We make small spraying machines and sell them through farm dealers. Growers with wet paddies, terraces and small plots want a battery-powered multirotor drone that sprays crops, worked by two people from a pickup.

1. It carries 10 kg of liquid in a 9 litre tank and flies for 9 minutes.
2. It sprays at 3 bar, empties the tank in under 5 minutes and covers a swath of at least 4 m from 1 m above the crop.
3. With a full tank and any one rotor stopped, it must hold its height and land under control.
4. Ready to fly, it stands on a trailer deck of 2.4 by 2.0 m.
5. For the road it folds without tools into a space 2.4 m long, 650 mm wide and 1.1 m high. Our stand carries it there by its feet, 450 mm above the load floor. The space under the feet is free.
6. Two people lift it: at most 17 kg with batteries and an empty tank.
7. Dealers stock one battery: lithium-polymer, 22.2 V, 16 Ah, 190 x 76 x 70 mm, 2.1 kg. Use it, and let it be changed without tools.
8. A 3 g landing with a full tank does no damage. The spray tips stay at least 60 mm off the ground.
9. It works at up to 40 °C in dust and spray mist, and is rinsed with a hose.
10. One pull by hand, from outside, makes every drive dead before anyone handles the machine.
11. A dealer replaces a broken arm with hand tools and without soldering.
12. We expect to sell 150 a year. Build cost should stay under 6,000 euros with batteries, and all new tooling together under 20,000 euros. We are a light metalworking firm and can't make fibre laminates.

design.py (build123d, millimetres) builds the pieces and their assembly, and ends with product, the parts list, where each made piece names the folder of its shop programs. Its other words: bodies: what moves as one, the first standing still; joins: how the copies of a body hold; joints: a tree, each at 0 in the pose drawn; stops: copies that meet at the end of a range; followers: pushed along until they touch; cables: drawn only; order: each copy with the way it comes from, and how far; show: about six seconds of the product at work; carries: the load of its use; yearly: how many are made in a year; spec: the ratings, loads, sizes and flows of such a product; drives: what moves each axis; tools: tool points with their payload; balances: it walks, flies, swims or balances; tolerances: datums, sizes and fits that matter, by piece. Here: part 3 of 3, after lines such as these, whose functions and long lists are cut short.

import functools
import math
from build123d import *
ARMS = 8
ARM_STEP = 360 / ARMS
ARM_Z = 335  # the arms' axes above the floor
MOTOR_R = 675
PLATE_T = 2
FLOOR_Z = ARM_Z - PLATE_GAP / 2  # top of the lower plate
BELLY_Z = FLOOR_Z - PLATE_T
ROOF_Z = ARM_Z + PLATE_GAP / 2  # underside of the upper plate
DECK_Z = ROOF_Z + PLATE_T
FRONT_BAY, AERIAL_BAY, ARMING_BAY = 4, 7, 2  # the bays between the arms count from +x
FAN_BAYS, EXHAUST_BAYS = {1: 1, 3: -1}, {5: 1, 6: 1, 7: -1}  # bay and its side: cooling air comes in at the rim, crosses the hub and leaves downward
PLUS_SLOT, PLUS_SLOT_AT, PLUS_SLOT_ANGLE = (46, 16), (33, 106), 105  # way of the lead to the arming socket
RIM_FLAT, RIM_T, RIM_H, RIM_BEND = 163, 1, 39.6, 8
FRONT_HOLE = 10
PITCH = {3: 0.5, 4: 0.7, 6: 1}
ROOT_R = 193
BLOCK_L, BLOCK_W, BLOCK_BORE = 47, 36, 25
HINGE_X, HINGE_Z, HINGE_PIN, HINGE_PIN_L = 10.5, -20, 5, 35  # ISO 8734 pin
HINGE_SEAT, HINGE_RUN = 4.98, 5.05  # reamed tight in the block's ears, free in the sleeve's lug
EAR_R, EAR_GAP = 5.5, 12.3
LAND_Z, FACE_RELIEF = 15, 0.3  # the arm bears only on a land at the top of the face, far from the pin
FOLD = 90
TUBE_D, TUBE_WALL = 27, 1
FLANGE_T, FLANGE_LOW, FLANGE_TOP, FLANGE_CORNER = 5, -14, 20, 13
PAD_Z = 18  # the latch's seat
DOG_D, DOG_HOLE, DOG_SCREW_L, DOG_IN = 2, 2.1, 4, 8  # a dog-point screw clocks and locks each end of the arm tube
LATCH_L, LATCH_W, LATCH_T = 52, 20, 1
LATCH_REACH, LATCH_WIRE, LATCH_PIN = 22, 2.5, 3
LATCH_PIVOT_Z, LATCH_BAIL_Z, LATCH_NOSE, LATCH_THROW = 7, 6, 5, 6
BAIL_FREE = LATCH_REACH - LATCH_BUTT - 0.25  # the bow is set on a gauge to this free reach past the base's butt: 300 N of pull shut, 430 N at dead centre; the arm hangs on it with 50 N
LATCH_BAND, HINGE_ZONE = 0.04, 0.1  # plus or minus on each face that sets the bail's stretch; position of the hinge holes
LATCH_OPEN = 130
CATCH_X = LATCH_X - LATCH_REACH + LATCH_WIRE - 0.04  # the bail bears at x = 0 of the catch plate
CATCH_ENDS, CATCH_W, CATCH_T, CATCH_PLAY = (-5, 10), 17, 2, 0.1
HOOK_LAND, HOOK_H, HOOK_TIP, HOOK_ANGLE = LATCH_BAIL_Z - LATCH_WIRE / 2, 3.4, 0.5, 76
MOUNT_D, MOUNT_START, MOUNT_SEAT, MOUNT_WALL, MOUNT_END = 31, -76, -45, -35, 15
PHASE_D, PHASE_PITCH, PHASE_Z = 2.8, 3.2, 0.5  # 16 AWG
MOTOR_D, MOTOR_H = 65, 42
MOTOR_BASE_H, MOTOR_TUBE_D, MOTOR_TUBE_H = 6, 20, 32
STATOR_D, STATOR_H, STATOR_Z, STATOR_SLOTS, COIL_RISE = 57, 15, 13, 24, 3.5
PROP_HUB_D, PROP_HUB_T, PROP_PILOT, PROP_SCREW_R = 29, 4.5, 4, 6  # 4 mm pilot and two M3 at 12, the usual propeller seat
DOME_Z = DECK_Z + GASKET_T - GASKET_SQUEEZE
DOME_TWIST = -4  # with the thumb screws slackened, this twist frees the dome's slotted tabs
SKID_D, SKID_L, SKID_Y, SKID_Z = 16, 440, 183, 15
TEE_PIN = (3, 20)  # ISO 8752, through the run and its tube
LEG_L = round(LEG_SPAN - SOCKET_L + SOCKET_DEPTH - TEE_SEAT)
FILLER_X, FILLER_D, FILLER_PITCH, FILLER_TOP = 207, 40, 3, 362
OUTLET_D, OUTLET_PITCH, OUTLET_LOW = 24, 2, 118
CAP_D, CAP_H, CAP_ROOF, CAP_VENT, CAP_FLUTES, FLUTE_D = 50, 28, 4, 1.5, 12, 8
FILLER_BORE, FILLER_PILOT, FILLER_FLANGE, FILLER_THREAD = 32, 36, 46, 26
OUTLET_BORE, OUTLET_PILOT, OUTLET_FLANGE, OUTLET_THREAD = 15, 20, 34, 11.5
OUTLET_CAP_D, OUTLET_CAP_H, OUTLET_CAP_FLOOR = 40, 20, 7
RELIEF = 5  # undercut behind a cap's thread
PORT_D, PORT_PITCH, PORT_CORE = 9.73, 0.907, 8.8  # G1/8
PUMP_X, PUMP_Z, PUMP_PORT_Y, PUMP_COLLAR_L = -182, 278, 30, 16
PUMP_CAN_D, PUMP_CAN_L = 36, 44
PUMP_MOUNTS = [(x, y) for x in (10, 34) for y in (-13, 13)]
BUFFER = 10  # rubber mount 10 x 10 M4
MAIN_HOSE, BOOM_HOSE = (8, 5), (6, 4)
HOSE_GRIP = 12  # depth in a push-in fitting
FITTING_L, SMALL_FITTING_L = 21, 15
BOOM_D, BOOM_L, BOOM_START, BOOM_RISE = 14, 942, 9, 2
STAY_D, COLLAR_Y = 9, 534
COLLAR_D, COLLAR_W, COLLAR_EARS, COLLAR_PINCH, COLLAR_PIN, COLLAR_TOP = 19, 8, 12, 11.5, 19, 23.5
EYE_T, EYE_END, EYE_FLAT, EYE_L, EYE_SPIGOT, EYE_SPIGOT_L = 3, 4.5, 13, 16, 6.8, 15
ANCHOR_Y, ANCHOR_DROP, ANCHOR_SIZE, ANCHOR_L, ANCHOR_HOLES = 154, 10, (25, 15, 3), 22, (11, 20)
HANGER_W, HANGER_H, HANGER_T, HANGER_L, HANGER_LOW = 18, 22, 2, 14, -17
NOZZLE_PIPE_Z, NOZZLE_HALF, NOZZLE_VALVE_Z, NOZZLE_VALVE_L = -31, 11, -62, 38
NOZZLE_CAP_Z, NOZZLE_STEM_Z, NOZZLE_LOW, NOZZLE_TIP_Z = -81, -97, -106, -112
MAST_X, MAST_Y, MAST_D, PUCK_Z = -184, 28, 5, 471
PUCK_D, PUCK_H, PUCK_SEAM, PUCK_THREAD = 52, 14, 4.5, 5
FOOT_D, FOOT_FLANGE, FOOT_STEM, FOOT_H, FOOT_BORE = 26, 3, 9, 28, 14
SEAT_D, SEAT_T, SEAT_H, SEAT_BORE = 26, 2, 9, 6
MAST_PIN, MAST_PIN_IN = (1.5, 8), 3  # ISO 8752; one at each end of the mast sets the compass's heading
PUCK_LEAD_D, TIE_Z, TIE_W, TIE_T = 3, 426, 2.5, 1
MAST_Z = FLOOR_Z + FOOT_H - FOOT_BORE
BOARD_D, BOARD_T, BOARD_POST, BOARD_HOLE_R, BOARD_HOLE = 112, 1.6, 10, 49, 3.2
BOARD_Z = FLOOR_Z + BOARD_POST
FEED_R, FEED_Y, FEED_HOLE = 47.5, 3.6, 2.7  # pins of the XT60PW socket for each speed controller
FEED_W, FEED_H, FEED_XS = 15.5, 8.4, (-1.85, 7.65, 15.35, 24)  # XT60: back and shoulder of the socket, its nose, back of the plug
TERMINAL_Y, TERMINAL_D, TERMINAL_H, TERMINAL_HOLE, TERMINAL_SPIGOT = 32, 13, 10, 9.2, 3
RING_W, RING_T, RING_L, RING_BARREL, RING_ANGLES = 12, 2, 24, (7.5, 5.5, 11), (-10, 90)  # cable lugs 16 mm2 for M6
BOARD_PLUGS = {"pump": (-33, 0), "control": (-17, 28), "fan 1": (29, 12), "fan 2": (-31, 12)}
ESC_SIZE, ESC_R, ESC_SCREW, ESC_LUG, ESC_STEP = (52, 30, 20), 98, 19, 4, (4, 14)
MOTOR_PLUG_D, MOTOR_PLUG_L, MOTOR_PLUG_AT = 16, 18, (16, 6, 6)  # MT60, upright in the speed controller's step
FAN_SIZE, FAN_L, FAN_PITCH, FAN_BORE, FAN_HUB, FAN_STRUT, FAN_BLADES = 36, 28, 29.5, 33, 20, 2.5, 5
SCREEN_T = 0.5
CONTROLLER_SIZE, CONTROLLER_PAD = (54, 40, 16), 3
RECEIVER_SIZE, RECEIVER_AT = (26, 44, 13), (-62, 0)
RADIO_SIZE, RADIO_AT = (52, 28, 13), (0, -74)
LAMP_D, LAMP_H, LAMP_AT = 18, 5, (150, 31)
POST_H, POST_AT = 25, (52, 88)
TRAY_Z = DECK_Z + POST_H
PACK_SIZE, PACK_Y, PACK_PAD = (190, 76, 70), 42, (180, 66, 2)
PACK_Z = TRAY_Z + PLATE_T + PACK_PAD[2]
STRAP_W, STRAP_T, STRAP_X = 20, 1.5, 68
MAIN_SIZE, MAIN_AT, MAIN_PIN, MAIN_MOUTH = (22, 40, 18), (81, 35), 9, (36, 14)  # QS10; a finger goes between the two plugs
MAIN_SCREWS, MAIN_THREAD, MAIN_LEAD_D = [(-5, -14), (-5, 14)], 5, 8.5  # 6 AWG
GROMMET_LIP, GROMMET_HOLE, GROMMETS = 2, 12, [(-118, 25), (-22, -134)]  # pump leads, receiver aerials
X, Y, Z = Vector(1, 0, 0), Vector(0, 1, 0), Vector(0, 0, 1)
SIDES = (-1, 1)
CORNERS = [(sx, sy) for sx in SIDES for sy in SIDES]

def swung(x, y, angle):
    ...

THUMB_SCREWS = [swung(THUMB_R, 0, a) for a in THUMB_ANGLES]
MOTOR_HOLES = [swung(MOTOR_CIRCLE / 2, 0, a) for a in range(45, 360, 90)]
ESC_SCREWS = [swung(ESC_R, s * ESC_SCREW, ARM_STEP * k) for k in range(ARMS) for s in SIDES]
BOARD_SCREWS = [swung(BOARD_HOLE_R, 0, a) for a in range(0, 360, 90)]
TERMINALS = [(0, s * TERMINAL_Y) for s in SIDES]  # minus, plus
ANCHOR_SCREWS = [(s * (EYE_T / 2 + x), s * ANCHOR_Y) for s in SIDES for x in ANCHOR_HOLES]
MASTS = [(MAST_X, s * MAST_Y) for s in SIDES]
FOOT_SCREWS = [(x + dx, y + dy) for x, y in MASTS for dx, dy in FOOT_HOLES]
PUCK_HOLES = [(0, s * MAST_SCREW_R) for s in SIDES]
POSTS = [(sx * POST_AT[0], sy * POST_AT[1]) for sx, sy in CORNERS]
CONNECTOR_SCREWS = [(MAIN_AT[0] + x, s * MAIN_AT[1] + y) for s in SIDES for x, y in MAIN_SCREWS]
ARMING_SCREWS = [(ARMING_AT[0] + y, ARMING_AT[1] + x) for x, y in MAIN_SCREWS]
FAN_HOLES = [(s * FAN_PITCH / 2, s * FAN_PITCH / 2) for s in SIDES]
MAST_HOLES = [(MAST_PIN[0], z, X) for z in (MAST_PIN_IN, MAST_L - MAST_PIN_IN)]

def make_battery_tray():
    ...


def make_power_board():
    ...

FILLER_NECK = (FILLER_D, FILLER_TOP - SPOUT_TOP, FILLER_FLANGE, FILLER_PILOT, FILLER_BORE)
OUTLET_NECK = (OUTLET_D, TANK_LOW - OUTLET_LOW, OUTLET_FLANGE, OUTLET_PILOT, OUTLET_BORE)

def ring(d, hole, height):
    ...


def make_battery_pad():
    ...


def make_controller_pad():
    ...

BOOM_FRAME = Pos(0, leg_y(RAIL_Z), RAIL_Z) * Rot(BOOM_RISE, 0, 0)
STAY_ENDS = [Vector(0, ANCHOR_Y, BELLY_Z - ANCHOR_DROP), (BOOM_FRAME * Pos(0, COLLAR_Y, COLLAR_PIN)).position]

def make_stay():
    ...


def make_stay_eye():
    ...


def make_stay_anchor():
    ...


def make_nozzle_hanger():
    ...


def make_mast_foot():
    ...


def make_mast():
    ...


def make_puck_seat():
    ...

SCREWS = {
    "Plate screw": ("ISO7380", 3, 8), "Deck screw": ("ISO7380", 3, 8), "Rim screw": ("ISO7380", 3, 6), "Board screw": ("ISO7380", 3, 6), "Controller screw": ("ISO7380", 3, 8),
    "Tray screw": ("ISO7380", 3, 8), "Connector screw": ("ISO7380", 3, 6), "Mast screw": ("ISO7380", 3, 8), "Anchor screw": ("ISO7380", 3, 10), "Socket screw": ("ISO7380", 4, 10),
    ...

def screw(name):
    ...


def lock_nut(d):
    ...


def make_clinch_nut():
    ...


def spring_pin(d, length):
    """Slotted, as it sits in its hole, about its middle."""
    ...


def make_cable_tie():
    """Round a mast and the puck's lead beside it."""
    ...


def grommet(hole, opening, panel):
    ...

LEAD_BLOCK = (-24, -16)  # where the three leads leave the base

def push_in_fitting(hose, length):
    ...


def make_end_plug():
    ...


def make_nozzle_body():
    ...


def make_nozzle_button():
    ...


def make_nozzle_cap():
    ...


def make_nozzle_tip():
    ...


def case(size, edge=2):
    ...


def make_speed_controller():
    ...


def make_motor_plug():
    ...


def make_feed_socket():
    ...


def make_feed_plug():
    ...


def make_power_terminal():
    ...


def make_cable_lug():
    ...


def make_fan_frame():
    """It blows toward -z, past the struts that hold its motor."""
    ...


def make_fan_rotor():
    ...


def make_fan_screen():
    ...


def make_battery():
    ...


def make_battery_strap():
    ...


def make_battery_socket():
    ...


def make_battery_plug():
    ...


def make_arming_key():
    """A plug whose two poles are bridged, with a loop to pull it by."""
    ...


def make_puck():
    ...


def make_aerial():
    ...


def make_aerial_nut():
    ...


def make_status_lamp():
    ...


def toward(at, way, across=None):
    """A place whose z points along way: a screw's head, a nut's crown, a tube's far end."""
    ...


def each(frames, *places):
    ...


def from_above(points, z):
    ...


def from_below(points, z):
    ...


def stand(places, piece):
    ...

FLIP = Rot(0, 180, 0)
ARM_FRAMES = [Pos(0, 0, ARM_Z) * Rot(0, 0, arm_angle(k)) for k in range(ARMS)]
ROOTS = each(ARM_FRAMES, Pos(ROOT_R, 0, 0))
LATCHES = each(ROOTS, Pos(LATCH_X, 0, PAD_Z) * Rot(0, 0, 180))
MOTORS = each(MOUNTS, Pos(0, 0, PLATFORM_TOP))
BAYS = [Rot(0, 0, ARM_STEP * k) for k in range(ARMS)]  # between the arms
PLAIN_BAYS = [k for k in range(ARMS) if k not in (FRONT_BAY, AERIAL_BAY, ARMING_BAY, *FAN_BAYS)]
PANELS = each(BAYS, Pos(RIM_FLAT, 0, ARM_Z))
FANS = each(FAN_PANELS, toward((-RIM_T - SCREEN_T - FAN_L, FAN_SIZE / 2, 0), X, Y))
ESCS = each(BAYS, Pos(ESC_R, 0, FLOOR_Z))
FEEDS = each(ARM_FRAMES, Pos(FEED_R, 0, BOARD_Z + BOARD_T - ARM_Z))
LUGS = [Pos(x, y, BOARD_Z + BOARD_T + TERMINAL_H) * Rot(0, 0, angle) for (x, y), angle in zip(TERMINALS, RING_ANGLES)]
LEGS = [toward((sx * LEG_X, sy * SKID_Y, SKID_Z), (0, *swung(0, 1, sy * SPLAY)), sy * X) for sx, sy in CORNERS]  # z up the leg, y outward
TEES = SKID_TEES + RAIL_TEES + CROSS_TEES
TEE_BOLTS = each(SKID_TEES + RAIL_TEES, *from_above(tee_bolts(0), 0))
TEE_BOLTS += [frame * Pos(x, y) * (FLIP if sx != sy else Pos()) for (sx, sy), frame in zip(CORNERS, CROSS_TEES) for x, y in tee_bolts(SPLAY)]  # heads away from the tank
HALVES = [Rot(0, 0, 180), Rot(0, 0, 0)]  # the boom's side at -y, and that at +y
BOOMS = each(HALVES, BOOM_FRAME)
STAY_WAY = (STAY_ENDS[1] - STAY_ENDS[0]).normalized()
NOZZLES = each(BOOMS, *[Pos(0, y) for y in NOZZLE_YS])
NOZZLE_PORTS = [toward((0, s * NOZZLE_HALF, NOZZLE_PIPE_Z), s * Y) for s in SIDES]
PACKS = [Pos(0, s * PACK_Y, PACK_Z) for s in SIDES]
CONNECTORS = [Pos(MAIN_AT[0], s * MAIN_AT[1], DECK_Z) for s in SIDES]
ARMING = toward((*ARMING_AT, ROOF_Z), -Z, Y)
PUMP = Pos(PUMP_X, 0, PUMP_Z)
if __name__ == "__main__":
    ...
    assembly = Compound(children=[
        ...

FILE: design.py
        *stand(each(HALVES, toward(STAY_ENDS[0] + STAY_WAY * EYE_L, STAY_WAY)), make_stay()),  # Stay
        *stand(each(HALVES, toward(STAY_ENDS[0], STAY_WAY, X), toward(STAY_ENDS[1], -STAY_WAY, X)), make_stay_eye()),  # Stay eye
        *stand(each(HALVES, toward((EYE_T / 2, ANCHOR_Y, BELLY_Z), Y, X)), make_stay_anchor()),  # Stay anchor
        *stand(each(HALVES, toward(STAY_ENDS[0] - X * EYE_T / 2, -X), *[BOOM_FRAME * toward((COLLAR_EARS / 2, COLLAR_Y, z), X) for z in (COLLAR_PINCH, COLLAR_PIN)]), screw("Stay bolt")),  # Stay bolt
        *stand(each(HALVES, toward(STAY_ENDS[0] + X * (EYE_T / 2 + ANCHOR_SIZE[2]), X)), lock_nut(3)),  # Stay nut
        *stand(from_below(ANCHOR_SCREWS, BELLY_Z - ANCHOR_SIZE[2]), screw("Anchor screw")),  # Anchor screw
        *stand(from_above(ANCHOR_SCREWS, FLOOR_Z), lock_nut(3)),  # Anchor nut
        *stand(each(NOZZLES, toward((0, 0, HANGER_LOW), -Y, X)), make_nozzle_hanger()),  # Nozzle hanger
        *stand(each(NOZZLES, toward((HANGER_W / 2, 0, 0), X)), screw("Hanger bolt")),  # Hanger bolt
        *stand(each(NOZZLES, toward((-HANGER_W / 2, 0, 0), -X)), lock_nut(3)),  # Hanger nut
        *stand(each(NOZZLES, Pos(0, 0, HANGER_LOW + HANGER_T)), screw("Nozzle screw")),  # Nozzle screw
        *stand(NOZZLES, make_nozzle_body()),  # Nozzle body
        *stand(NOZZLES, make_nozzle_button()),  # Nozzle button
        *stand(NOZZLES, make_nozzle_cap()),  # Nozzle cap
        *stand(NOZZLES, make_nozzle_tip()),  # Nozzle tip
        *stand(each(NOZZLES, NOZZLE_PORTS[0]) + each(NOZZLES[0::2], NOZZLE_PORTS[1]), push_in_fitting(BOOM_HOSE, SMALL_FITTING_L)),  # Nozzle fitting
        *stand(each(NOZZLES[1::2], NOZZLE_PORTS[1]), make_end_plug()),  # End plug

        Pos(0, 0, BOARD_Z) * make_power_board(),  # Power board-1
        *stand(from_above(BOARD_SCREWS, FLOOR_Z), ring(6, 3, BOARD_POST)),  # Board post
        *stand(from_below(BOARD_SCREWS, BELLY_Z) + from_above(BOARD_SCREWS, BOARD_Z + BOARD_T), screw("Board screw")),  # Board screw
        *stand(from_above(TERMINALS, BOARD_Z + BOARD_T), make_power_terminal()),  # Power terminal
        *stand(LUGS, make_cable_lug()),  # Cable lug
        *stand(each(LUGS, Pos(0, 0, RING_T)), screw("Terminal screw")),  # Terminal screw
        *stand(FEEDS, make_feed_socket()),  # Feed socket
        *stand(FEEDS, make_feed_plug()),  # Feed plug
        *stand(ESCS, make_speed_controller()),  # Speed controller
        *stand(from_below(ESC_SCREWS, BELLY_Z), make_clinch_nut()),  # Controller nut
        *stand(from_above(ESC_SCREWS, FLOOR_Z + ESC_LUG), screw("Controller screw")),  # Controller screw
        *stand(each(ESCS, Pos(*MOTOR_PLUG_AT)), make_motor_plug()),  # Motor plug
        *stand(FANS, make_fan_frame()),  # Fan frame
        *stand(FANS, make_fan_rotor()),  # Fan rotor
        *stand(each(FANS, Pos(0, 0, FAN_L)), make_fan_screen()),  # Fan screen
        *stand(each(FANS, *from_above(FAN_HOLES, FAN_L + SCREEN_T + RIM_T)), screw("Fan bolt")),  # Fan bolt
        *stand(each(FANS, *from_below(FAN_HOLES, 0)), lock_nut(3)),  # Fan nut
        Pos(0, 0, DECK_Z) * make_controller_pad(),  # Controller pad-1
        Pos(0, 0, DECK_Z + CONTROLLER_PAD) * case(CONTROLLER_SIZE),  # Flight controller-1
        Pos(*RECEIVER_AT, DECK_Z) * case(RECEIVER_SIZE),  # Receiver-1
        Pos(*RADIO_AT, DECK_Z) * case(RADIO_SIZE),  # Telemetry radio-1
        Pos(*LAMP_AT, BELLY_Z) * make_status_lamp(),  # Status lamp-1
        *stand(from_above(POSTS, DECK_Z), ring(6, 3, POST_H)),  # Tray post
        *stand(from_below(POSTS, ROOF_Z) + from_above(POSTS, TRAY_Z + PLATE_T), screw("Tray screw")),  # Tray screw
        Pos(0, 0, TRAY_Z) * make_battery_tray(),  # Battery tray-1
        *stand(each(PACKS, Pos(0, 0, -PACK_PAD[2])), make_battery_pad()),  # Battery pad
        *stand(PACKS, make_battery()),  # Battery
        *stand(each(PACKS, *[Pos(s * STRAP_X, 0) for s in SIDES]), make_battery_strap()),  # Battery strap
        *stand(CONNECTORS, make_battery_socket()),  # Battery socket
        *stand(CONNECTORS, make_battery_plug()),  # Battery plug
        ARMING * make_battery_socket(),  # Arming socket-1
        ARMING * make_arming_key(),  # Arming key-1
        *stand(from_below(CONNECTOR_SCREWS, ROOF_Z) + from_above(ARMING_SCREWS, DECK_Z), screw("Connector screw")),  # Connector screw
        *stand(from_above(GROMMETS, FLOOR_Z), grommet(GROMMET_HOLE, 8, PLATE_T)),  # Plate grommet
        PANELS[FRONT_BAY] * toward((0, 0, 0), X) * grommet(FRONT_HOLE, 7, RIM_T),  # Front grommet-1
        *stand(from_above(MASTS, FLOOR_Z), make_mast_foot()),  # Mast foot
        *stand(from_above(FOOT_SCREWS, FLOOR_Z + FOOT_FLANGE), screw("Mast screw")),  # Mast screw
        *stand(from_below(FOOT_SCREWS, BELLY_Z), make_clinch_nut()),  # Mast nut
        *stand(from_above(MASTS, MAST_Z), make_mast()),  # Mast
        *stand(each(from_above(MASTS, MAST_Z), *[toward((0, 0, z), along) for _, z, along in MAST_HOLES]), spring_pin(*MAST_PIN)),  # Mast pin
        *stand(each(from_above(MASTS, PUCK_Z), FLIP), make_puck_seat()),  # Puck seat
        *stand(from_above(MASTS, PUCK_Z), make_puck()),  # Puck
        *stand(each(from_above(MASTS, PUCK_Z), *from_below(PUCK_HOLES, -SEAT_T)), screw("Puck screw")),  # Puck screw
        *stand(from_above(MASTS, TIE_Z), make_cable_tie()),  # Cable tie
        PANELS[AERIAL_BAY] * make_aerial(),  # Aerial-1
        PANELS[AERIAL_BAY] * toward((-RIM_T, 0, 0), -X) * make_aerial_nut(),  # Aerial nut-1
    ])


# The product


def spot(frame, *at):
    return [round(v, 3) for v in (frame * Pos(*at)).position]


def way(frame, *along):
    return [round(v, 5) for v in (frame * Pos(*along)).position - frame.position]


def named(piece, *numbers):
    return [f"{piece}-{n}" for n in numbers]


def batch(piece, count, k=0):
    """The k-th lot of count copies."""
    return named(piece, *range(k * count + 1, (k + 1) * count + 1))


def thread(male, d, start, end, pitch=None):
    return {"male": male, "d": d, "pitch": pitch or PITCH[d], "from": list(start), "to": list(end)}


def made(material, finish, *names, **more):
    return {name: {"folder": name.lower().replace(" ", "_"), "material": material, "finish": finish, **more} for name in names}


def bought(name, material, finish, grams, *threads, **more):
    return {"bought": name, "material": material, "finish": finish, "grams": grams, **({"threads": list(threads)} if threads else {}), **more}


BLACK, BRIGHT = "black anodised", "plain aluminium"
MOTOR = "brushless outrunner motor 5715, 180 KV, 12S 51 V, 20 A, 30 A peak, shaft 4"
LATCH = f"stainless toggle latch 52 x 20 with pierced lever, lever stop and bowed spring-wire bail of free reach {BAIL_FREE} +-0.05 past its base, 500 N"
PUMP_UNIT = "diaphragm pump with motor 24 V 45 W, 2.5 l/min, 4 bar, FKM valves, relief valve"
FAN = "splash-proof axial fan 36 x 36 x 28 with brushless motor, 24 V 4 W, 24 m3/h, 270 Pa"
MAIN_RATING = "180 A, 300 A peak"
NOZZLE = "spray nozzle body with anti-drip valve, G1/8 ports, bayonet cap and 110 deg flat-fan tip"  # size 015: 0.6 l/min at 3 bar
AERIAL = "whip aerial 900 MHz with elbow, SMA bulkhead and nut"
PORT = thread(True, PORT_D, (0, 0, 0), (0, 0, -6), PORT_PITCH)

PIECES = {
    **made("aluminium 7075-T6", BLACK, "Lower plate", "Upper plate", "Battery tray", "Boom plate"),
    **made("aluminium 7075-T6", BLACK, "Arm tube", "Leg", "Skid", "Rail", "Cross tube", "Boom", "Stay"),
    **made("aluminium 7075-T6", BLACK, "Root block"),  # its apron stops an arm that is let fall; of plate, whose thickness lies along the pressed pin
    **made("aluminium 6061-T6", BLACK, "Motor mount", "Leg socket", "Stay collar", "Stay eye", "Mast foot", "Puck seat"),
    **made("aluminium 6061-T6", BRIGHT, "Root sleeve", "Propeller cap"),
    **made("aluminium 7075-T6", BRIGHT, "Catch plate", "Mast"),  # not magnetic; a mast sways at 42 Hz, under the rotors' 58 to 110
    **made("aluminium 5052-H32", BLACK, "Rim panel", "Front panel", "Aerial panel", "Arming panel", "Fan panel"),
    **made("aluminium 6063-T6", BLACK, "Stay anchor"),
    **made("aluminium 6063-T6", BRIGHT, "Nozzle hanger"),
    **made("PA6-GF30", "black plastic", "Tube clamp"),
    **made("PA12", "black plastic", "Skid tee", "Rail tee", "Cross tee"),
    **made("ASA", "#ff6a10 plastic", "Dome"),
    **made("HDPE", "black plastic", "Tank"),
    **made("HDPE", "black plastic", "Filler neck", threads=[thread(True, FILLER_D, (0, 0, FILLER_NECK[1]), (0, 0, FILLER_NECK[1] - FILLER_THREAD), FILLER_PITCH)]),

    **made("HDPE", "black plastic", "Outlet neck", threads=[thread(True, OUTLET_D, (0, 0, OUTLET_NECK[1]), (0, 0, OUTLET_NECK[1] - OUTLET_THREAD), OUTLET_PITCH)]),
    **made("PP", "#2848c0 plastic", "Filler cap", threads=[thread(False, FILLER_D, (0, 0, 0), (0, 0, CAP_H - CAP_ROOF - RELIEF), FILLER_PITCH)]),
    **made("PP", "light grey plastic", "Outlet cap", threads=[thread(False, OUTLET_D, (0, 0, 0), (0, 0, OUTLET_CAP_H - OUTLET_CAP_FLOOR - RELIEF), OUTLET_PITCH),
                                                              thread(False, PORT_D, (0, 0, OUTLET_CAP_H), (0, 0, OUTLET_CAP_H - OUTLET_CAP_FLOOR), PORT_PITCH)]),
    **made("rubber FKM", "black rubber", "Filler seal", "Outlet seal"),
    **made("rubber CR", "black rubber", "Dome gasket", "Lead bush"),
    **made("foam", "#e62e3c plastic", "Skid sleeve"),
    **made("foam", "black rubber", "Tank pad", "Battery pad", "Controller pad"),
    **made("FR4", "green plastic", "Power board"),
    **{name: {"bought": f"{standard} M{d}x{length}", "finish": "stainless steel"} for name, (standard, d, length) in SCREWS.items()},
    **{name: {"bought": "ISO10511 M3", "finish": "stainless steel"} for name in ("Leg nut", "Tee nut", "Bracket nut", "Stay nut", "Anchor nut", "Hanger nut", "Fan nut")},
    "Pump nut": {"bought": "ISO10511 M4", "finish": "stainless steel"},
    "Hinge pin": bought(f"hardened stainless dowel pin {HINGE_PIN} m6 x {HINGE_PIN_L}, ISO 8734 C1", "stainless steel 420", "stainless steel", 5.3),
    **{name: bought(f"stainless slotted spring pin ISO 8752 {d} x {length}", "stainless steel 304", "stainless steel", grams, flexible=True)
       for name, (d, length), grams in (("Tee pin", TEE_PIN, 0.66), ("Mast pin", MAST_PIN, 0.07))},
    "Key screw": bought(f"stainless set screw with dog point ISO 4028 M3 x {DOG_SCREW_L}", "stainless steel 304", "stainless steel", 0.15, thread(True, 3, (0, 0, DOG_SCREW_L - TUBE_WALL), (0, 0, 0))),
    **{f"Propeller {hand}": bought(f"carbon-laminate propeller 19 x 6.5 {hand}, balanced, 7500 rpm, 4 mm pilot and two M3 at 12", "carbon fibre", "#303034 plastic", 42) for hand in ("CCW", "CW")},
    "Thumb screw": bought("knurled thumb screw M3 x 10, with collar, head 12 x 7.5", "stainless steel 303", "blackened steel", 3.7, thread(True, 3, (0, 0, 0), (0, 0, -10))),
    "Board post": bought("aluminium round spacer M3 x 10, threaded, outside 6", "aluminium", BRIGHT, 0.6, thread(False, 3, (0, 0, 0), (0, 0, BOARD_POST))),
    "Tray post": bought("aluminium round spacer M3 x 25, threaded, outside 6", "aluminium", BRIGHT, 1.5, thread(False, 3, (0, 0, 0), (0, 0, POST_H))),
    "Latch base": bought(LATCH, "stainless steel 304", "stainless steel", 4.6),
    "Latch lever": bought(LATCH, "stainless steel 304", "stainless steel", 5.4),
    "Latch bail": bought(LATCH, "stainless spring steel 301", "stainless steel", 3.3),
    "Motor base": bought(MOTOR, "aluminium", BLACK, 45, *[thread(False, 4, (x, y, 0), (x, y, MOTOR_BASE_H)) for x, y in MOTOR_HOLES]),
    "Motor stator": bought(MOTOR, "copper", "copper", 150),
    "Motor bearing": bought(MOTOR, "steel", "stainless steel", 4),
    "Motor bell": bought(MOTOR, "aluminium", BLACK, 58, *[thread(False, 3, (s * PROP_SCREW_R, 0, MOTOR_H), (s * PROP_SCREW_R, 0, MOTOR_H - 8)) for s in SIDES]),
    "Motor magnets": bought(MOTOR, "steel", "nickel", 29),
    "Motor shaft": bought(MOTOR, "stainless steel 420", "stainless steel", 10),
    "Pump body": bought(PUMP_UNIT, "PP", "black plastic", 190, *[thread(False, 4, (x, y, BELLY_Z - BUFFER - PUMP_Z), (x, y, BELLY_Z - 2 * BUFFER - 1 - PUMP_Z)) for x, y in PUMP_MOUNTS]),
    "Pump rotor": bought(PUMP_UNIT, "steel", "copper", 115),  # it runs dry, behind the diaphragm
    "Pump collar": bought(PUMP_UNIT, "acetal (POM)", "#1088d8 plastic", 4),
    "Pump buffer": bought("rubber buffer mount 10 x 10 M4, two studs 10 mm", "steel", "black rubber", 4, thread(True, 4, (0, 0, 0), (0, 0, -BUFFER)), thread(True, 4, (0, 0, BUFFER), (0, 0, 2 * BUFFER))),
    "Strainer": bought("flanged thimble strainer 14 x 30, 50 mesh", "stainless steel 316", "stainless steel", 4),
    "Outlet fitting": bought("push-in fitting G1/8 with seal, 8 mm tube, straight, 10 bar", "brass", "nickel", 16, PORT),
    "Nozzle fitting": bought("push-in fitting G1/8 with seal, 6 mm tube, short, 10 bar", "brass", "nickel", 10, PORT),
    "End plug": bought("hexagon plug G1/8 with seal", "PP", "black plastic", 1, PORT),
    "Boom plug": bought("flat end plug for tube 14 x 1", "LDPE", "black plastic", 0.7),
    "Hose tee": bought("push-in reducing tee 6-8-6, 10 bar", "acetal (POM)", "light grey plastic", 10),
    **{name: bought("soft polyurethane hose 8 x 5", "TPU", "clear", 17, tube=MAIN_HOSE[0]) for name in ("Suction hose", "Delivery hose")},
    **{name: bought("soft polyurethane hose 6 x 4", "TPU", "clear", grams, tube=BOOM_HOSE[0]) for name, grams in (("Left hose", 13), ("Right hose", 13), ("Boom hose", 7))},
    "Nozzle body": bought(NOZZLE, "PP-GF30", "black plastic", 42, thread(False, 4, (0, 0, HANGER_LOW), (0, 0, HANGER_LOW - 9)),
                          *[thread(False, PORT_D, (0, s * NOZZLE_HALF, NOZZLE_PIPE_Z), (0, s * (NOZZLE_HALF - 7.5), NOZZLE_PIPE_Z), PORT_PITCH) for s in SIDES]),
    "Nozzle button": bought(NOZZLE, "PP", "#f04818 plastic", 0.3),
    "Nozzle cap": bought(NOZZLE, "acetal (POM)", "black plastic", 8),
    "Nozzle tip": bought(NOZZLE, "acetal (POM)", "#b8a8d0 plastic", 1.5),
    "Speed controller": bought("brushless speed controller (ESC) 12S 51 V 40 A, potted, finned case with lugs and motor socket", "aluminium", BLACK, 60),
    "Motor plug": bought("MT60 keyed three-pin plug, 30 A, 60 A peak", "PA6", "yellow plastic", 5),
    "Feed socket": bought("XT60PW keyed board socket, 30 A, 60 A peak", "PA6", "yellow plastic", 3.5),
    "Feed plug": bought("XT60 keyed plug, 30 A, 60 A peak", "PA6", "yellow plastic", 3.5),
    "Power terminal": bought("solder-in board terminal M6, tinned, 250 A", "brass", "nickel", 9.5, thread(False, 6, (0, 0, TERMINAL_H), (0, 0, -TERMINAL_SPIGOT))),
    "Cable lug": bought("bare ring terminal 16 mm2, M6", "copper", "nickel", 4.9),
    "Fan frame": bought(FAN, "PBT-GF30", "black plastic", 34),
    "Fan rotor": bought(FAN, "PBT-GF30", "black plastic", 12),
    "Fan screen": bought("stainless wire-mesh fan filter 36 x 36", "stainless steel 304", "stainless steel", 2),
    **{name: {"bought": "CLINCH M3", "material": "stainless steel A286", "finish": "stainless steel"}  # age-hardened, for sheet up to 90 HRB; the plates have 87
       for name in ("Controller nut", "Mast nut", "Dome nut")},
    "Flight controller": bought("flight controller 5 V 3 W with gyroscopes, accelerometers and barometer, 8 motor outputs", "ABS", "dark grey plastic", 45),
    "Receiver": bought("radio-control receiver 2.4 GHz, 9 channels, 5 V", "ABS", "black plastic", 13),
    "Telemetry radio": bought("telemetry radio module 900 MHz, 5 V 2 W", "aluminium", BRIGHT, 28),
    "Status lamp": bought("three-colour LED status lamp 5 V 0.3 W, self-adhesive", "PC", "white plastic", 3),
    "Battery": bought("lithium polymer battery pack 6S 22.2 V 16 Ah 15C with protection board (BMS) and thermistor", "lithium polymer", "dark grey plastic", 2100),
    "Battery strap": bought("hook-and-loop webbing strap 20 x 350", "fabric", "black rubber", 7),
    **{name: bought(f"QS10 chassis socket with brass nuts, {MAIN_RATING}", "PA6", "black plastic", 30, *[thread(False, 3, (x, y, 0), (x, y, MAIN_THREAD)) for x, y in MAIN_SCREWS])
       for name in ("Battery socket", "Arming socket")},
    "Battery plug": bought(f"QS10-S anti-spark plug, {MAIN_RATING}", "PA6", "black plastic", 32),
    "Arming key": bought(f"QS10-S anti-spark bridging plug with pull loop, {MAIN_RATING}", "PA6", "#c0281e plastic", 40),
    "Plate grommet": bought("rubber grommet for a 12 mm hole, 12 x 8, 2 mm panel", "rubber", "black rubber", 0.95, flexible=True),
    "Front grommet": bought("rubber grommet for a 10 mm hole, 10 x 7, 1 mm panel", "rubber", "black rubber", 0.65, flexible=True),
    "Cable tie": bought("cable tie 2.5 x 100, nylon, 80 N", "pa66", "black plastic", 0.2, flexible=True),
    "Puck": bought("satellite receiver and compass module 5 V, 52 mm puck with brass nuts", "ABS", "black plastic", 32, *[thread(False, 3, (x, y, 0), (x, y, PUCK_THREAD)) for x, y in PUCK_HOLES]),
    "Aerial": bought(AERIAL, "ABS", "black plastic", 20, thread(True, 6.35, (0, 0, 0), (-8, 0, 0), 0.706)),
    "Aerial nut": bought("SMA bulkhead nut 1/4-36", "brass", "brass", 0.7, thread(False, 6.35, (0, 0, 0), (0, 0, 2.5), 0.706)),
}

NUMBERS = range(1, ARMS + 1)
PROPELLERS = [f"Propeller {('CCW', 'CW')[k % 2]}-{k // 2 + 1}" for k in range(ARMS)]
BODIES = {"frame": [], "pump rotor": ["Pump rotor-1"]}
JOINTS = [{"name": "pump", "type": "hinge", "on": "frame", "moves": "pump rotor", "at": spot(PUMP, 40, 0, 0), "axis": [1, 0, 0]}]
DRIVES = [{"joint": "pump", "by": ["Pump body-1", "Pump rotor-1"], "rated": 0.1, "peak": 0.2, "speed": 3000 * 6}]  # 1.9 A and 3.8 A; 31 W at the shaft for 12 W of spray
STOPS, FOLLOWERS, JOINS = [], [], []
for k, n in enumerate(NUMBERS):
    BODIES[f"arm {n}"] = [f"{piece}-{n}" for piece in ("Root sleeve", "Arm tube", "Motor mount", "Lead bush", "Motor base", "Motor stator", "Latch base")] \
        + batch("Motor bearing", 2, k) + batch("Pinch screw", 4, k) + batch("Motor screw", 4, k) + batch("Latch screw", 2, k) + batch("Key screw", 2, k)
    BODIES[f"rotor {n}"] = [f"{piece}-{n}" for piece in ("Motor bell", "Motor magnets", "Motor shaft", "Propeller cap")] + [PROPELLERS[k]] + batch("Propeller screw", 2, k)
    BODIES[f"lever {n}"], BODIES[f"bail {n}"] = [f"Latch lever-{n}"], [f"Latch bail-{n}"]
    JOINTS += [
        {"name": f"fold {n}", "type": "hinge", "on": "frame", "moves": f"arm {n}", "at": spot(ROOTS[k], HINGE_X, 0, HINGE_Z), "axis": way(ROOTS[k], 0, 1, 0), "range": [0, FOLD],
         "after": {f"latch {n}": LATCH_OPEN}, "holds_by": [f"Latch bail-{n}", f"Catch plate-{n}"], "lifted": True},
        {"name": f"rotor {n}", "type": "hinge", "on": f"arm {n}", "moves": f"rotor {n}", "at": spot(MOTORS[k], 0, 0, STATOR_Z), "axis": [0, 0, (1, -1)[k % 2]]},
        {"name": f"latch {n}", "type": "hinge", "on": f"arm {n}", "moves": f"lever {n}", "at": spot(LATCHES[k], 0, 0, LATCH_PIVOT_Z), "axis": way(LATCHES[k], 0, 1, 0), "range": [0, LATCH_OPEN]},
        {"name": f"bail {n}", "type": "hinge", "on": f"lever {n}", "moves": f"bail {n}", "at": spot(LATCHES[k], -LATCH_THROW, 0, LATCH_BAIL_Z), "axis": way(LATCHES[k], 0, -1, 0), "range": [0, 160]},
    ]
    FOLLOWERS.append({"joint": f"bail {n}", "between": [f"Latch bail-{n}", f"Catch plate-{n}", f"Root block-{n}", f"Root sleeve-{n}"], "toward": -1})  # shut, it lies under the hook; a finger lifts it off once the lever is open
    STOPS += [{"joint": f"fold {n}", "at": at, "between": [f"Root sleeve-{n}", f"Root block-{n}"]} for at in (0, FOLD)]
    STOPS.append({"joint": f"latch {n}", "at": 0, "between": [f"Latch lever-{n}", f"Latch base-{n}"]})
    DRIVES.append({"joint": f"rotor {n}", "by": [f"Motor stator-{n}", f"Motor magnets-{n}"], "rated": 1.05, "peak": 1.55, "speed": 6600 * 6})  # 20 A and 30 A at 0.053 N m an ampere; a loaded hover takes 0.73
    JOINS += [[f"Hinge pin-{n}", f"Root block-{n}", "press"], [f"Arm tube-{n}", f"Root sleeve-{n}", "clamp"], [f"Arm tube-{n}", f"Motor mount-{n}", "clamp"], [f"Lead bush-{n}", f"Motor mount-{n}", "press"]]
    JOINS += [[nut, "Lower plate-1", "press"] for nut in batch("Controller nut", 2, k)]
    JOINS += [[f"Motor plug-{n}", f"Speed controller-{n}", "press"], [f"Feed plug-{n}", f"Feed socket-{n}", "press"]]  # all plugs hold by their spring contacts
    JOINS.append([f"Feed socket-{n}", "Power board-1", "solder"])
for k, (sx, sy) in enumerate(CORNERS):
    side, end, leg = SIDES.index(sy) + 1, SIDES.index(sx) + 1, f"Leg-{k + 1}"
    tubes = {"Skid tee": f"Skid-{side}", "Rail tee": f"Rail-{side}", "Cross tee": f"Cross tube-{end}"}
    JOINS += [[f"{fitting}-{k + 1}", held, "clamp"] for fitting, other in tubes.items() for held in (leg, other)]
    JOINS += [[f"Tee pin-{4 * j + k + 1}", held, "press"] for j, held in enumerate((f"Skid-{side}", leg, leg))]
    JOINS += [[f"Skid sleeve-{k + 1}", f"Skid-{side}", "press"], [f"Tank pad-{k + 1}", "Lower plate-1", "glue"], [f"Battery strap-{k + 1}", f"Battery-{end}", "tie"], [f"Battery strap-{k + 1}", "Battery tray-1", "tie"]]  # the straps close by hook and loop
for k, n in enumerate((1, 2)):
    JOINS += [[half, f"{held}-{n}", "clamp"] for j, held in enumerate(("Rail", "Boom")) for half in batch("Tube clamp", 4, 2 * k + j)]
    JOINS += [[eye, f"Stay-{n}", "glue"] for eye in batch("Stay eye", 2, k)]
    JOINS += [[f"Stay collar-{n}", f"Boom-{n}", "clamp"], ["Tank-1", f"Cross tube-{n}", "rests"], [f"Battery plug-{n}", f"Battery socket-{n}", "press"],
              [f"Boom plug-{n}", f"Boom-{n}", "press"], [f"Battery pad-{n}", "Battery tray-1", "glue"],
              [f"Mast-{n}", f"Mast foot-{n}", "glue"], [f"Puck seat-{n}", f"Mast-{n}", "glue"], [f"Cable tie-{n}", f"Mast-{n}", "tie"], [f"Power terminal-{n}", "Power board-1", "solder"]]
    JOINS += [[pin, f"Mast-{n}", "press"] for pin in batch("Mast pin", 2, k)]
    BODIES[f"fan {n}"] = [f"Fan rotor-{n}"]
    JOINTS.append({"name": f"fan {n}", "type": "hinge", "on": "frame", "moves": f"fan {n}", "at": spot(FANS[k], 0, 0, FAN_L / 2), "axis": way(FANS[k], *Z)})
    DRIVES.append({"joint": f"fan {n}", "by": [f"Fan frame-{n}", f"Fan rotor-{n}"], "rated": 0.0014, "peak": 0.003, "speed": 14000 * 6})
JOINS += [[nut, "Lower plate-1", "press"] for nut in batch("Mast nut", len(FOOT_SCREWS))] + [[nut, "Upper plate-1", "press"] for nut in batch("Dome nut", len(THUMB_SCREWS))]
JOINS.append(["Arming key-1", "Arming socket-1", "press"])
HOSE_ENDS = {"Suction hose-1": ["Outlet fitting-1", "Pump collar-1"], "Delivery hose-1": ["Pump collar-2", "Hose tee-1"], "Left hose-1": ["Hose tee-1", "Nozzle fitting-1"],
             "Right hose-1": ["Hose tee-1", "Nozzle fitting-3"], "Boom hose-1": named("Nozzle fitting", 5, 2), "Boom hose-2": named("Nozzle fitting", 6, 4)}
JOINS += [[length, fitting, "press"] for length, fittings in HOSE_ENDS.items() for fitting in fittings]  # each fitting grips with a toothed collet and seals with an O-ring
JOINS += [[piece, "Upper plate-1", "glue"] for piece in ("Dome gasket-1", "Controller pad-1", "Receiver-1", "Telemetry radio-1")]  # these, the pads, lamp and flight controller stick on double-sided tape
JOINS += [[stub, "Tank-1", "weld"] for stub in ("Filler neck-1", "Outlet neck-1")]  # spin-welded
JOINS += [["Flight controller-1", "Controller pad-1", "glue"], ["Status lamp-1", "Lower plate-1", "glue"]]


def lead(d, colour, *points, frame=Pos()):
    """A cable through (place, direction) or (place, direction, body) points, given in frame."""
    return {"d": d, "finish": f"{colour} plastic", "through": [[(body or ["frame"])[0], spot(frame, *at), way(frame, *along)] for at, along, *body in points]}


BOARD_TOP, ATTIC_Z, PORT_Z = BOARD_Z + BOARD_T, ROOF_Z - 9, DECK_Z + 11  # where leads start, cross the hub, and enter the flight controller
PORT_X, PORT_Y = CONTROLLER_SIZE[0] / 2, CONTROLLER_SIZE[1] / 2
SIGNAL_XS, SIGNAL_Y = (23, 17, -10, -22, -22, -16, -10, 12), 50  # where each speed controller's signal lead rises through the deck


def drive_leads():
    cables, bay, (length, width, height) = [], -ARM_STEP / 2, ESC_SIZE
    plug = Vector(*swung(ESC_R + MOTOR_PLUG_AT[0], MOTOR_PLUG_AT[1], bay), FLOOR_Z + MOTOR_PLUG_AT[2] + MOTOR_PLUG_L - ARM_Z)
    for k, n in enumerate(NUMBERS):
        arm = f"arm {n}"
        for y in (-PHASE_PITCH, 0, PHASE_PITCH):  # three phases side by side, with a loop of slack for the fold
            beside = Vector(*swung(-y, 0, 45))
            cables.append(lead(PHASE_D, "black", (plug + beside, Z), (plug + beside + (-7.5, 7.5, 10.5), (-1, 1, 0)), ((93 - y, -15, 13), (0, 1, -0.15)), ((108, y, 8), (1, 0, -0.25)),
                               ((ROOT_R - 25, y, -2), X), ((ROOT_R + 25, y, -2), X, arm), ((MOTOR_R + MOUNT_START, y, PHASE_Z), X, arm), ((MOTOR_R + LEAD_BLOCK[0], y, PHASE_Z), X, arm), frame=ARM_FRAMES[k]))
        z = BOARD_TOP + FEED_H / 2 - ARM_Z
        for y, colour in ((FEED_Y, "red"), (-FEED_Y, "black")):
            cables.append(lead(3.4, colour, ((FEED_R + FEED_XS[-1], y, z), X), ((90, y, z - 2), (1, 0, -0.2)), ((*swung(ESC_R + 14 + y, width / 2, bay), z - 7), (*swung(0, -1, bay), 0)), frame=ARM_FRAMES[k]))
        side = 1 if k < ARMS / 2 else -1
        start, window = Vector(spot(ESCS[k], 5 - length / 2, 10, ATTIC_Z - FLOOR_Z)), Vector(SIGNAL_XS[k], side * SIGNAL_Y, ATTIC_Z)
        run = (window - start).normalized()
        cables.append(lead(1.6, "white", ((start.X, start.Y, FLOOR_Z + height), Z), (start + run * 11, run), (window - run * 11, run), (window + Z * 11, Z),
                           ((window.X, window.Y - side * 11, PORT_Z), -side * Y), ((window.X, side * PORT_Y, PORT_Z), -side * Y)))
    return cables


def main_leads():
    def tail(socket, pole, out=1):
        """A pole at the back of a socket, for a lead that leaves it (1) or arrives (-1)."""
        return spot(socket, -MAIN_SIZE[0] / 2, pole * MAIN_PIN, MAIN_SIZE[2] / 2), way(socket, -out, 0, 0)

    minus, plus = [(spot(lug, RING_L, 0, RING_BARREL[0] / 2), way(lug, *-X)) for lug in LUGS]
    pin_z, pack_z, link_r = DECK_Z + MAIN_SIZE[2] / 2, PACK_Z + PACK_SIZE[2] / 2, MAIN_AT[1] - MAIN_PIN
    cables = [
        lead(MAIN_LEAD_D, "black", tail(CONNECTORS[0], -1), ((47, -41, 353), (-1, 0.3, -1.55)), minus),
        lead(MAIN_LEAD_D, "black", tail(CONNECTORS[0], 1), ((MAIN_AT[0] - MAIN_SIZE[0] / 2 - link_r, 0, pin_z), Y), tail(CONNECTORS[1], -1, -1)),
        lead(MAIN_LEAD_D, "red", tail(CONNECTORS[1], 1), ((42, 67, pin_z), (-0.2, 1, 0)), ((*PLUS_SLOT_AT, DECK_Z - 1), (*swung(1, 0, PLUS_SLOT_ANGLE), -0.5)), tail(ARMING, 1, -1)),
        lead(MAIN_LEAD_D, "red", tail(ARMING, -1), plus),
    ]
    for side, socket in zip(SIDES, CONNECTORS):
        for pole, colour in ((1, "red"), (-1, "black")):
            x, y, _ = spot(socket, 1.5 * MAIN_SIZE[0], pole * MAIN_PIN, 0)
            cables.append(lead(MAIN_LEAD_D, colour, ((x, y, pin_z), X), ((x + (pack_z - pin_z) / 2, y - side * 4, (pin_z + pack_z) / 2), (0, -side * 0.15, 1)),
                               ((x, y - side * 8, pack_z), -X), ((PACK_SIZE[0] / 2, y - side * 8, pack_z), -X)))
    return cables


def small_leads():
    cables, low_z, sill_z = [], DECK_Z + 6, DECK_Z - 1
    for side, (x, y) in zip(SIDES, MASTS):
        tied = y + (MAST_D + PUCK_LEAD_D) / 2
        cables.append(lead(PUCK_LEAD_D, "black", ((x - 20, y + 5, PUCK_Z), (-0.6, 0.2, -1)), ((x - 19, y + 6, PUCK_Z - 15), (0.8, 0, -1)), ((x, tied, TIE_Z + 3), -Z), ((x, tied, TIE_Z - 10), -Z),
                           ((x - 6, y + 3, ARM_Z + 55), (-0.1, -0.15, -1)), ((x - 5, y * 0.6, ARM_Z + 22), (0.2, -side * 0.6, -1)),
                           ((-RIM_FLAT - 6, side * 1.6, ARM_Z), X), ((-RIM_FLAT + 8, side * 1.6, ARM_Z), X), ((-124, side * 4 - 4, sill_z), (1, side * 0.2, 0.9)), ((-80, side * 26, PORT_Z), X),
                           ((-54, side * 26, PORT_Z), X), ((-PORT_X, side * 10, PORT_Z), (1, -side * 0.7, 0))))
    (x, y), (plug_x, plug_y), can = GROMMETS[0], BOARD_PLUGS["pump"], swung(PUMP_CAN_D / 2, 0, 45)
    for j, colour in ((-1.2, "red"), (1.2, "black")):
        cables.append(lead(2.2, colour, ((x + j, can[0], PUMP_Z + can[1]), (0, 1, 1)), ((x + j, y, BELLY_Z - 4), Z), ((x + j, y, FLOOR_Z + 6), Z), ((x + 22, y - 1.6 * j, ATTIC_Z - 4 - j), (1, -0.2, 0)),
                           ((plug_x - 17, plug_y + 5 - 1.6 * j, ATTIC_Z), (1, -0.3, 0)), ((plug_x, plug_y - 1.6 * j, BOARD_TOP), -Z)))
    for n, (fan, bay) in enumerate(zip(FANS, FAN_BAYS), 1):
        plug, inward = Vector(*BOARD_PLUGS[f"fan {n}"], ATTIC_Z - 4), Vector(way(fan, *-Z))
        cables.append(lead(2, "grey", (spot(fan, 1 - FAN_SIZE / 2, 0, 0), inward), (spot(BAYS[bay], ESC_R + 10, -9, plug.Z), inward), (plug - inward * 15, inward), ((plug.X, plug.Y, BOARD_TOP), -Z)))
    x, y = BOARD_PLUGS["control"]
    cables.append(lead(3, "grey", ((x, y, BOARD_TOP), Z), ((x, PORT_Y + 12, PORT_Z - 9), Z), ((x, PORT_Y, PORT_Z + 3), -Y)))
    cables.append(lead(2, "white", ((RECEIVER_AT[0] + RECEIVER_SIZE[0] / 2, 0, low_z), X), ((-PORT_X, 0, low_z), X)))
    cables.append(lead(2, "white", ((20, RADIO_AT[1] + RADIO_SIZE[1] / 2, low_z), Y), ((20, -PORT_Y, low_z), Y)))
    cables.append(lead(2, "black", (spot(PANELS[AERIAL_BAY], -8, 0, 0), way(PANELS[AERIAL_BAY], -1, 0, 0)), (spot(BAYS[AERIAL_BAY], 125, 2, sill_z), (-1, 0.8, 0.9)),
                       ((60, RADIO_AT[1], low_z), -X), ((RADIO_SIZE[0] / 2, RADIO_AT[1], low_z), -X)))
    cables.append(lead(2, "grey", ((*LAMP_AT, BELLY_Z), Z), ((*LAMP_AT, FLOOR_Z + 5), Z), ((130, 8, sill_z), (-0.4, -0.4, 1)), ((108, 0, PORT_Z + 7), -X), ((44, 0, PORT_Z + 6), -X), ((PORT_X, 0, PORT_Z + 4), -X)))
    x, y = GROMMETS[1]
    for j, loop in ((-1, [((x - 2, y - 18, BELLY_Z - 14), -Y), ((x + 4, y - 34, BELLY_Z - 10), (1, -0.6, 0)), ((x + 15, y - 34, BELLY_Z - 14), (1, 0.3, -0.5))]),
                    (1, [((x + 6, y - 9, BELLY_Z - 12), (0.6, -1, -0.5)), ((x + 19, y - 22, BELLY_Z - 21), (1, -0.5, -0.2)), ((x + 42, y - 34, BELLY_Z - 22), X), ((x + 51, y - 35, BELLY_Z - 13), Z),
                         ((x + 42, y - 36, BELLY_Z - 5), -X), ((x + 29, y - 36, BELLY_Z - 8), (-1, 0, -0.5))])):
        cables.append(lead(1.3, "light grey", ((RECEIVER_AT[0] + 3 * j, -RECEIVER_SIZE[1] / 2, low_z - 2), -Y), ((-24 + j, -108 + j, low_z), (1, -0.7, 0)), ((1 + j, -128, sill_z), (0.2, -0.5, -1)),
                           ((x + j, y, FLOOR_Z + 6), -Z), ((x + j, y, BELLY_Z - 3), -Z), *loop))
    return cables


def put(copies, source=None, travel=40, **more):
    return {"put": [copies] if isinstance(copies, str) else copies, **({"from": list(source), "travel": travel} if source is not None else {}), **more}


def group(name, *steps):
    return {"group": name, "steps": list(steps)}


def tee_steps(k):
    """Puts in the pin, the nuts and the bolts of the k-th tee."""
    out = Vector(way(TEE_BOLTS[2 * k], *Z))
    return put(f"Tee pin-{k + 1}", out, 25), put(batch("Tee nut", 2, k), -out, 8), put(batch("Tee bolt", 2, k), out, 18)


def gear_steps():
    steps, tees = [], [tee_steps(k) for k in range(len(TEES))]
    skid_tees, rail_tees, cross_tees = tees[:4], tees[4:8], tees[8:]
    for side, n in enumerate((1, 2)):
        up, halves, corners = Vector(way(BOOMS[side], *Z)), batch("Tube clamp", 8, side), (side, side + 2)
        for k in corners:
            down, out = Vector(way(LEGS[k], *-Z)), Vector(way(LEGS[k], *Y))
            steps.append(group(f"leg {k + 1}", put(f"Leg socket-{k + 1}"), put(f"Leg-{k + 1}", down, 70), put(f"Leg bolt-{k + 1}", out), put(f"Leg nut-{k + 1}", -out),
                               put(f"Cross tee-{k + 1}", down, LEG_L), *cross_tees[k][:2], put(f"Rail tee-{k + 1}", down, LEG_L), rail_tees[k][0], put(f"Skid tee-{k + 1}", down)))
        steps.append(group(f"side {n}", put(f"Boom plate-{2 * n - 1}"), put(halves[0::2], up), put([f"Rail-{n}", f"Boom-{n}"], up), put(halves[1::2], up), put(f"Boom plate-{2 * n}", up),
                           put(batch("Bracket bolt", 8, side), up), put(batch("Bracket nut", 8, side), -up), *[put(f"@leg {k + 1}", CORNERS[k][0] * X) for k in corners], put(f"Skid-{n}", X, SKID_L),
                           *[step for k in corners for step in skid_tees[k] + rail_tees[k][1:]], *[put(f"Skid sleeve-{k + 1}", CORNERS[k][0] * X, 110) for k in corners]))
    return steps + [group("tank", put("Tank-1"), put("Filler neck-1", Z), put("Outlet neck-1", -Z), put("Strainer-1", -Z), put("Outlet seal-1", -Z), put("Outlet cap-1", -Z), put("Outlet fitting-1", -Z)),
                    put("@side 1"), put(batch("Cross tube", 2), Y), put("@tank", Y, 350), put("@side 2", Y, 120), *[bolts for _, _, bolts in cross_tees]]


def fan_steps(k):
    n, out = k + 1, Vector(way(FANS[k], *Z))
    return group(f"fan {n}", put(f"Fan panel-{n}"), put(f"Fan screen-{n}", -out), put([f"Fan frame-{n}", f"Fan rotor-{n}"], -out), put(batch("Fan bolt", 2, k), out), put(batch("Fan nut", 2, k), -out))


def hub_steps():
    aerial = Vector(way(PANELS[AERIAL_BAY], 1, 0, 0))
    return [
        group("pump", put(["Pump body-1", "Pump rotor-1", *batch("Pump collar", 2)]), put(batch("Pump buffer", 4), Z)),
        group("board", put("Power board-1"), put(batch("Feed socket", ARMS) + batch("Power terminal", 2), Z)), fan_steps(0), fan_steps(1),
        group("hub", put("Lower plate-1"), put(batch("Controller nut", 2 * ARMS) + batch("Mast nut", len(FOOT_SCREWS)), -Z), put(batch("Root block", ARMS), Z), put(batch("Plate screw", 4 * ARMS), -Z),
              put(batch("Stay anchor", 2), -Z), put(batch("Anchor screw", 4), -Z), put(batch("Anchor nut", 4), Z, 60),
              put(batch("Board post", 4), Z, 60), put(batch("Board screw", 4), -Z), put("@board", Z, 60), put(batch("Board screw", 4, 1), Z),
              put(batch("Speed controller", ARMS), Z, 60), put(batch("Controller screw", 2 * ARMS), Z, 60),
              *[put(f"Feed plug-{n}", path=[way(feed, 9, 0, 0), [0, 0, 40]]) for n, feed in zip(NUMBERS, FEEDS)],
              put(batch("Plate grommet", 2), Z, 60), put([*batch("Tank pad", 4), "Status lamp-1"], -Z), put("@pump", -Z), put(batch("Pump nut", 4), Z, 60),
              put([*batch("Rim panel", len(PLAIN_BAYS)), "Front panel-1", "Aerial panel-1", "Arming panel-1"], Z, 60), put("@fan 1", Z, 60), put("@fan 2", Z, 60),
              *[put(f"Rim screw-{2 * k + j + 1}", way(ROOTS[k], 0, s, 0), 20) for k in range(ARMS) for j, s in enumerate(SIDES)],
              put("Front grommet-1", -X), put(batch("Catch plate", ARMS), Z), put(batch("Catch screw", 2 * ARMS), Z)),
        put("@hub", Z, 200), put(batch("Socket screw", 16), Z, 60), put("Aerial-1", aerial), put("Aerial nut-1", -aerial, 12),
    ]


def deck_steps():
    return [
        group("deck", put("Upper plate-1"), put([*batch("Dome nut", 4), "Arming socket-1"], -Z),
              put([*batch("Tray post", 4), *batch("Battery socket", 2), "Controller pad-1", "Receiver-1", "Telemetry radio-1", "Dome gasket-1"], Z),
              put(batch("Tray screw", 4) + batch("Connector screw", 4), -Z), put([*batch("Connector screw", 2, 2), "Flight controller-1"], Z)),
        put("@deck", Z), put(batch("Deck screw", 4 * ARMS), Z), put(batch("Cable lug", 2), Z, 50), put(batch("Terminal screw", 2), Z, 50),
        put("Battery tray-1", Z), put(batch("Tray screw", 4, 1), Z), put("Filler seal-1", Z), put("Filler cap-1", Z),
    ]


def mast_steps():
    steps = []
    for k, n in enumerate((1, 2)):
        steps += [group(f"mast {n}", put(f"Mast foot-{n}"), put(f"Mast-{n}", Z), put(f"Mast pin-{2 * n - 1}", -X)), put(f"@mast {n}", Z, 60), put(batch("Mast screw", 4, k), Z)]
    return steps


def puck_steps():
    pucks = [group(f"puck {n}", put(f"Puck-{n}"), put(f"Puck seat-{n}", -Z), put(batch("Puck screw", 2, k), -Z)) for k, n in enumerate((1, 2))]
    return pucks + [put("@puck 1", Z), put("@puck 2", Z), put(named("Mast pin", 2, 4), -X), put(batch("Cable tie", 2), in_place="wound")]


def spray_steps():
    steps = []
    for k, n in enumerate((1, 2)):
        across, out, up = (Vector(way(BOOMS[k], *axis)) for axis in (X, Y, Z))
        along, bolts = Vector(way(HALVES[k], *STAY_WAY)), batch("Stay bolt", 3, k)
        steps += [group(f"stay {n}", put(f"Stay-{n}"), put(f"Stay eye-{2 * n - 1}", -along), put(f"Stay eye-{2 * n}", along)), put(f"@stay {n}", -across, 30), put(bolts[0], -across, 20), put(f"Stay nut-{n}", across, 25),
                  put(f"Stay collar-{n}", out, BOOM_L - COLLAR_Y + 30), put(bolts[1:], across), put(f"Boom plug-{n}", out)]
        for m, closer in ((2 * n - 1, f"Nozzle fitting-{4 + n}"), (2 * n, f"End plug-{n}")):
            steps += [group(f"nozzle {m}", put([f"Nozzle {part}-{m}" for part in ("body", "button", "cap", "tip")]), put(f"Nozzle fitting-{m}", -out), put(closer, out), put(f"Nozzle hanger-{m}", up), put(f"Nozzle screw-{m}", up)),
                      put(f"@nozzle {m}", -up), put(f"Hanger bolt-{m}", across), put(f"Hanger nut-{m}", -across)]
    hoses = [put(length, in_place="threaded") for length in HOSE_ENDS]  # bent by hand and pushed in at each end
    return steps + hoses[:2] + [put("Hose tee-1", path=[[HOSE_GRIP + 1, 0, 0], [0, 0, -40]])] + hoses[2:]


def arm_steps():
    steps = []
    for k, n in enumerate(NUMBERS):
        out, across = Vector(way(ROOTS[k], *X)), Vector(way(ROOTS[k], *Y))
        motor = [f"Motor {part}-{n}" for part in ("base", "stator", "bell", "magnets", "shaft")] + batch("Motor bearing", 2, k)
        hooked = {"at": spot(LATCHES[k], LATCH_REACH - LATCH_WIRE / 2, 0, LATCH_BAIL_Z), "axis": list(-across), "angle": 25}
        # The motor's plug is threaded through mount, tube, sleeve and block with its leads on
        steps += [group(f"arm {n}", put(f"Motor mount-{n}"), put(motor, Z), put(batch("Motor screw", 4, k), -Z), put(f"Lead bush-{n}", -out, 60), put(f"Arm tube-{n}", -out, 60), put(f"Root sleeve-{n}", -out, 60),
                        put(batch("Key screw", 2, k), Z), put(batch("Pinch screw", 4, k), across)),
                  put(f"@arm {n}", out), put(f"Hinge pin-{n}", across * (-1 if n in (FRONT_BAY, ARMS) else 1), BLOCK_W + 2),
                  put([f"Latch {part}-{n}" for part in ("base", "lever", "bail")], turn=hooked, path=[list(out * -2), [0, 0, 30]]), put(batch("Latch screw", 2, k), Z), put(f"Motor plug-{n}", Z)]
    return steps


def closing_steps():
    return [put(PROPELLERS, Z), put(batch("Propeller cap", ARMS), Z), put(batch("Propeller screw", 2 * ARMS), Z),
            put(batch("Battery pad", 2), Z), put(batch("Battery", 2), Z, 110), put(batch("Battery strap", 4), in_place="wound"), put(batch("Battery plug", 2), X, 20),
            put("Dome-1", turn={"at": [0, 0, DOME_Z], "axis": [0, 0, 1], "angle": DOME_TWIST}, path=[[0, 0, 98], [30, 0, 0], [0, 0, 60]]), put(batch("Thumb screw", 4), Z, 20),
            put("Arming key-1", Y)]


def all_arms(joint, value):
    return {f"{joint} {n}": value for n in NUMBERS}


def fold_tolerances():
    """The faces that carry the latch's pull, after anodising, each from the face that its piece bears on."""
    land, butt_z = [0, 0, (LAND_Z + FLANGE_TOP) / 2], PAD_Z + LATCH_T
    ear, lug = [{"at": [HINGE_X + d / 2, y, HINGE_Z], "size": "H7", "position": HINGE_ZONE} for d, y in ((HINGE_SEAT, (EAR_GAP + BLOCK_W) / 4), (HINGE_RUN, 0))]
    hook_z = HOOK_LAND + HOOK_H - HOOK_TIP * math.tan(math.radians(HOOK_ANGLE))
    return {
        "Root block": {"datums": [land], "features": [{"at": [CATCH_X - CATCH_ENDS[0], 0, butt_z], "place": LATCH_BAND}, ear]},
        "Root sleeve": {"datums": [land], "features": [{"at": [FLANGE_T, 0, butt_z], "place": LATCH_BAND}, lug]},
        "Catch plate": {"datums": [[CATCH_ENDS[0], 0, CATCH_T / 2]], "features": [{"at": [0, 0, hook_z], "place": LATCH_BAND}]},
    }

product = {
    "name": "Eight-rotor crop sprayer",
    "yearly": 150,
    "pieces": PIECES,
    "bodies": BODIES,
    "joins": JOINS,
    "tolerances": fold_tolerances(),
    "joints": JOINTS,
    "stops": STOPS,
    "followers": FOLLOWERS,
    "drives": DRIVES,
    "tools": [{"on": "Tank-1", "at": [0, 0, 240], "payload_kg": 10}],
    "balances": True,
    # Rails
    #   44.4 V; 86 A in a loaded hover, 160 A with all drives at their rating, 240 A peak: two protected 6S packs in series, QS10 plugs and 6 AWG leads,
    #     through the arming key on the rim to two M6 terminals on the power board
    #   24 V, 5 A: fuse F1 and step-down converter U1 on the power board, for pump and fans
    #   5 V, 3 A: fuse F2 and step-down converter U2, for the flight controller and what hangs on it
    # Loads and inputs
    #   motors 1 to 8, 20 A, 30 A peak: each its own 40 A fuse (F11 to F18), an XT60 plug and a 14 AWG pair to a 40 A speed controller; an MT60 plug and
    #     three 16 AWG phases through block, sleeve and tube; a signal lead from the flight controller. No fuse is common, so that a short stops one rotor only
    #   pump, 1.9 A, 3.8 A peak: transistor Q1 on the power board, a plug and an 18 AWG pair through the lower plate
    #   fans 1 and 2, 0.17 A each: a plug and a two-core lead from the power board; they run whenever the key is in
    #   flight controller: a four-core lead from the power board (5 V, ground, pump command, pack voltage)
    #   pucks, receiver, telemetry radio, status lamp: a lead each to the flight controller; coaxial leads to their aerials
    #   stop: the red arming key goes in last, with the dome shut, and a pull on it makes every drive dead; in flight the transmitter disarms. No brakes or encoders
    "cables": drive_leads() + main_leads() + small_leads(),
    "order": gear_steps() + hub_steps() + spray_steps() + arm_steps() + mast_steps() + deck_steps() + puck_steps() + closing_steps(),
    "show": [
        {"move": {**all_arms("rotor", 1800), "pump": 1800, "fan 1": 1800, "fan 2": 1800}, "seconds": 3, "steady": True},
        {"move": all_arms("latch", LATCH_OPEN), "seconds": 0.6},
        {"move": all_arms("fold", FOLD), "seconds": 1.2},
        {"move": all_arms("fold", 0), "seconds": 1.2},
        {"move": all_arms("latch", 0), "seconds": 0.6},
    ],
    "carries": [{"on": ["Tank-1"], "newtons": 100}],
    "spec": {
        "grams": 15000,
        "volts": 44.4,
        "watts": 3800,
        "run_hours": 0.15,
        "loads": [{"on": f"Motor mount-{n}", "newtons": 54, "way": [0, 0, 1], "at": spot(MOTORS[n - 1], 0, 0, 0)} for n in (1, 5)],  # peak thrust
        "flows": [{"of": "water", "bar": 3, "in": [PUMP_X, PUMP_PORT_Y, PUMP_Z], "out": spot(NOZZLES[k], 0, 0, NOZZLE_LOW), "bore": 3} for k in (1, 3)],
    },
}
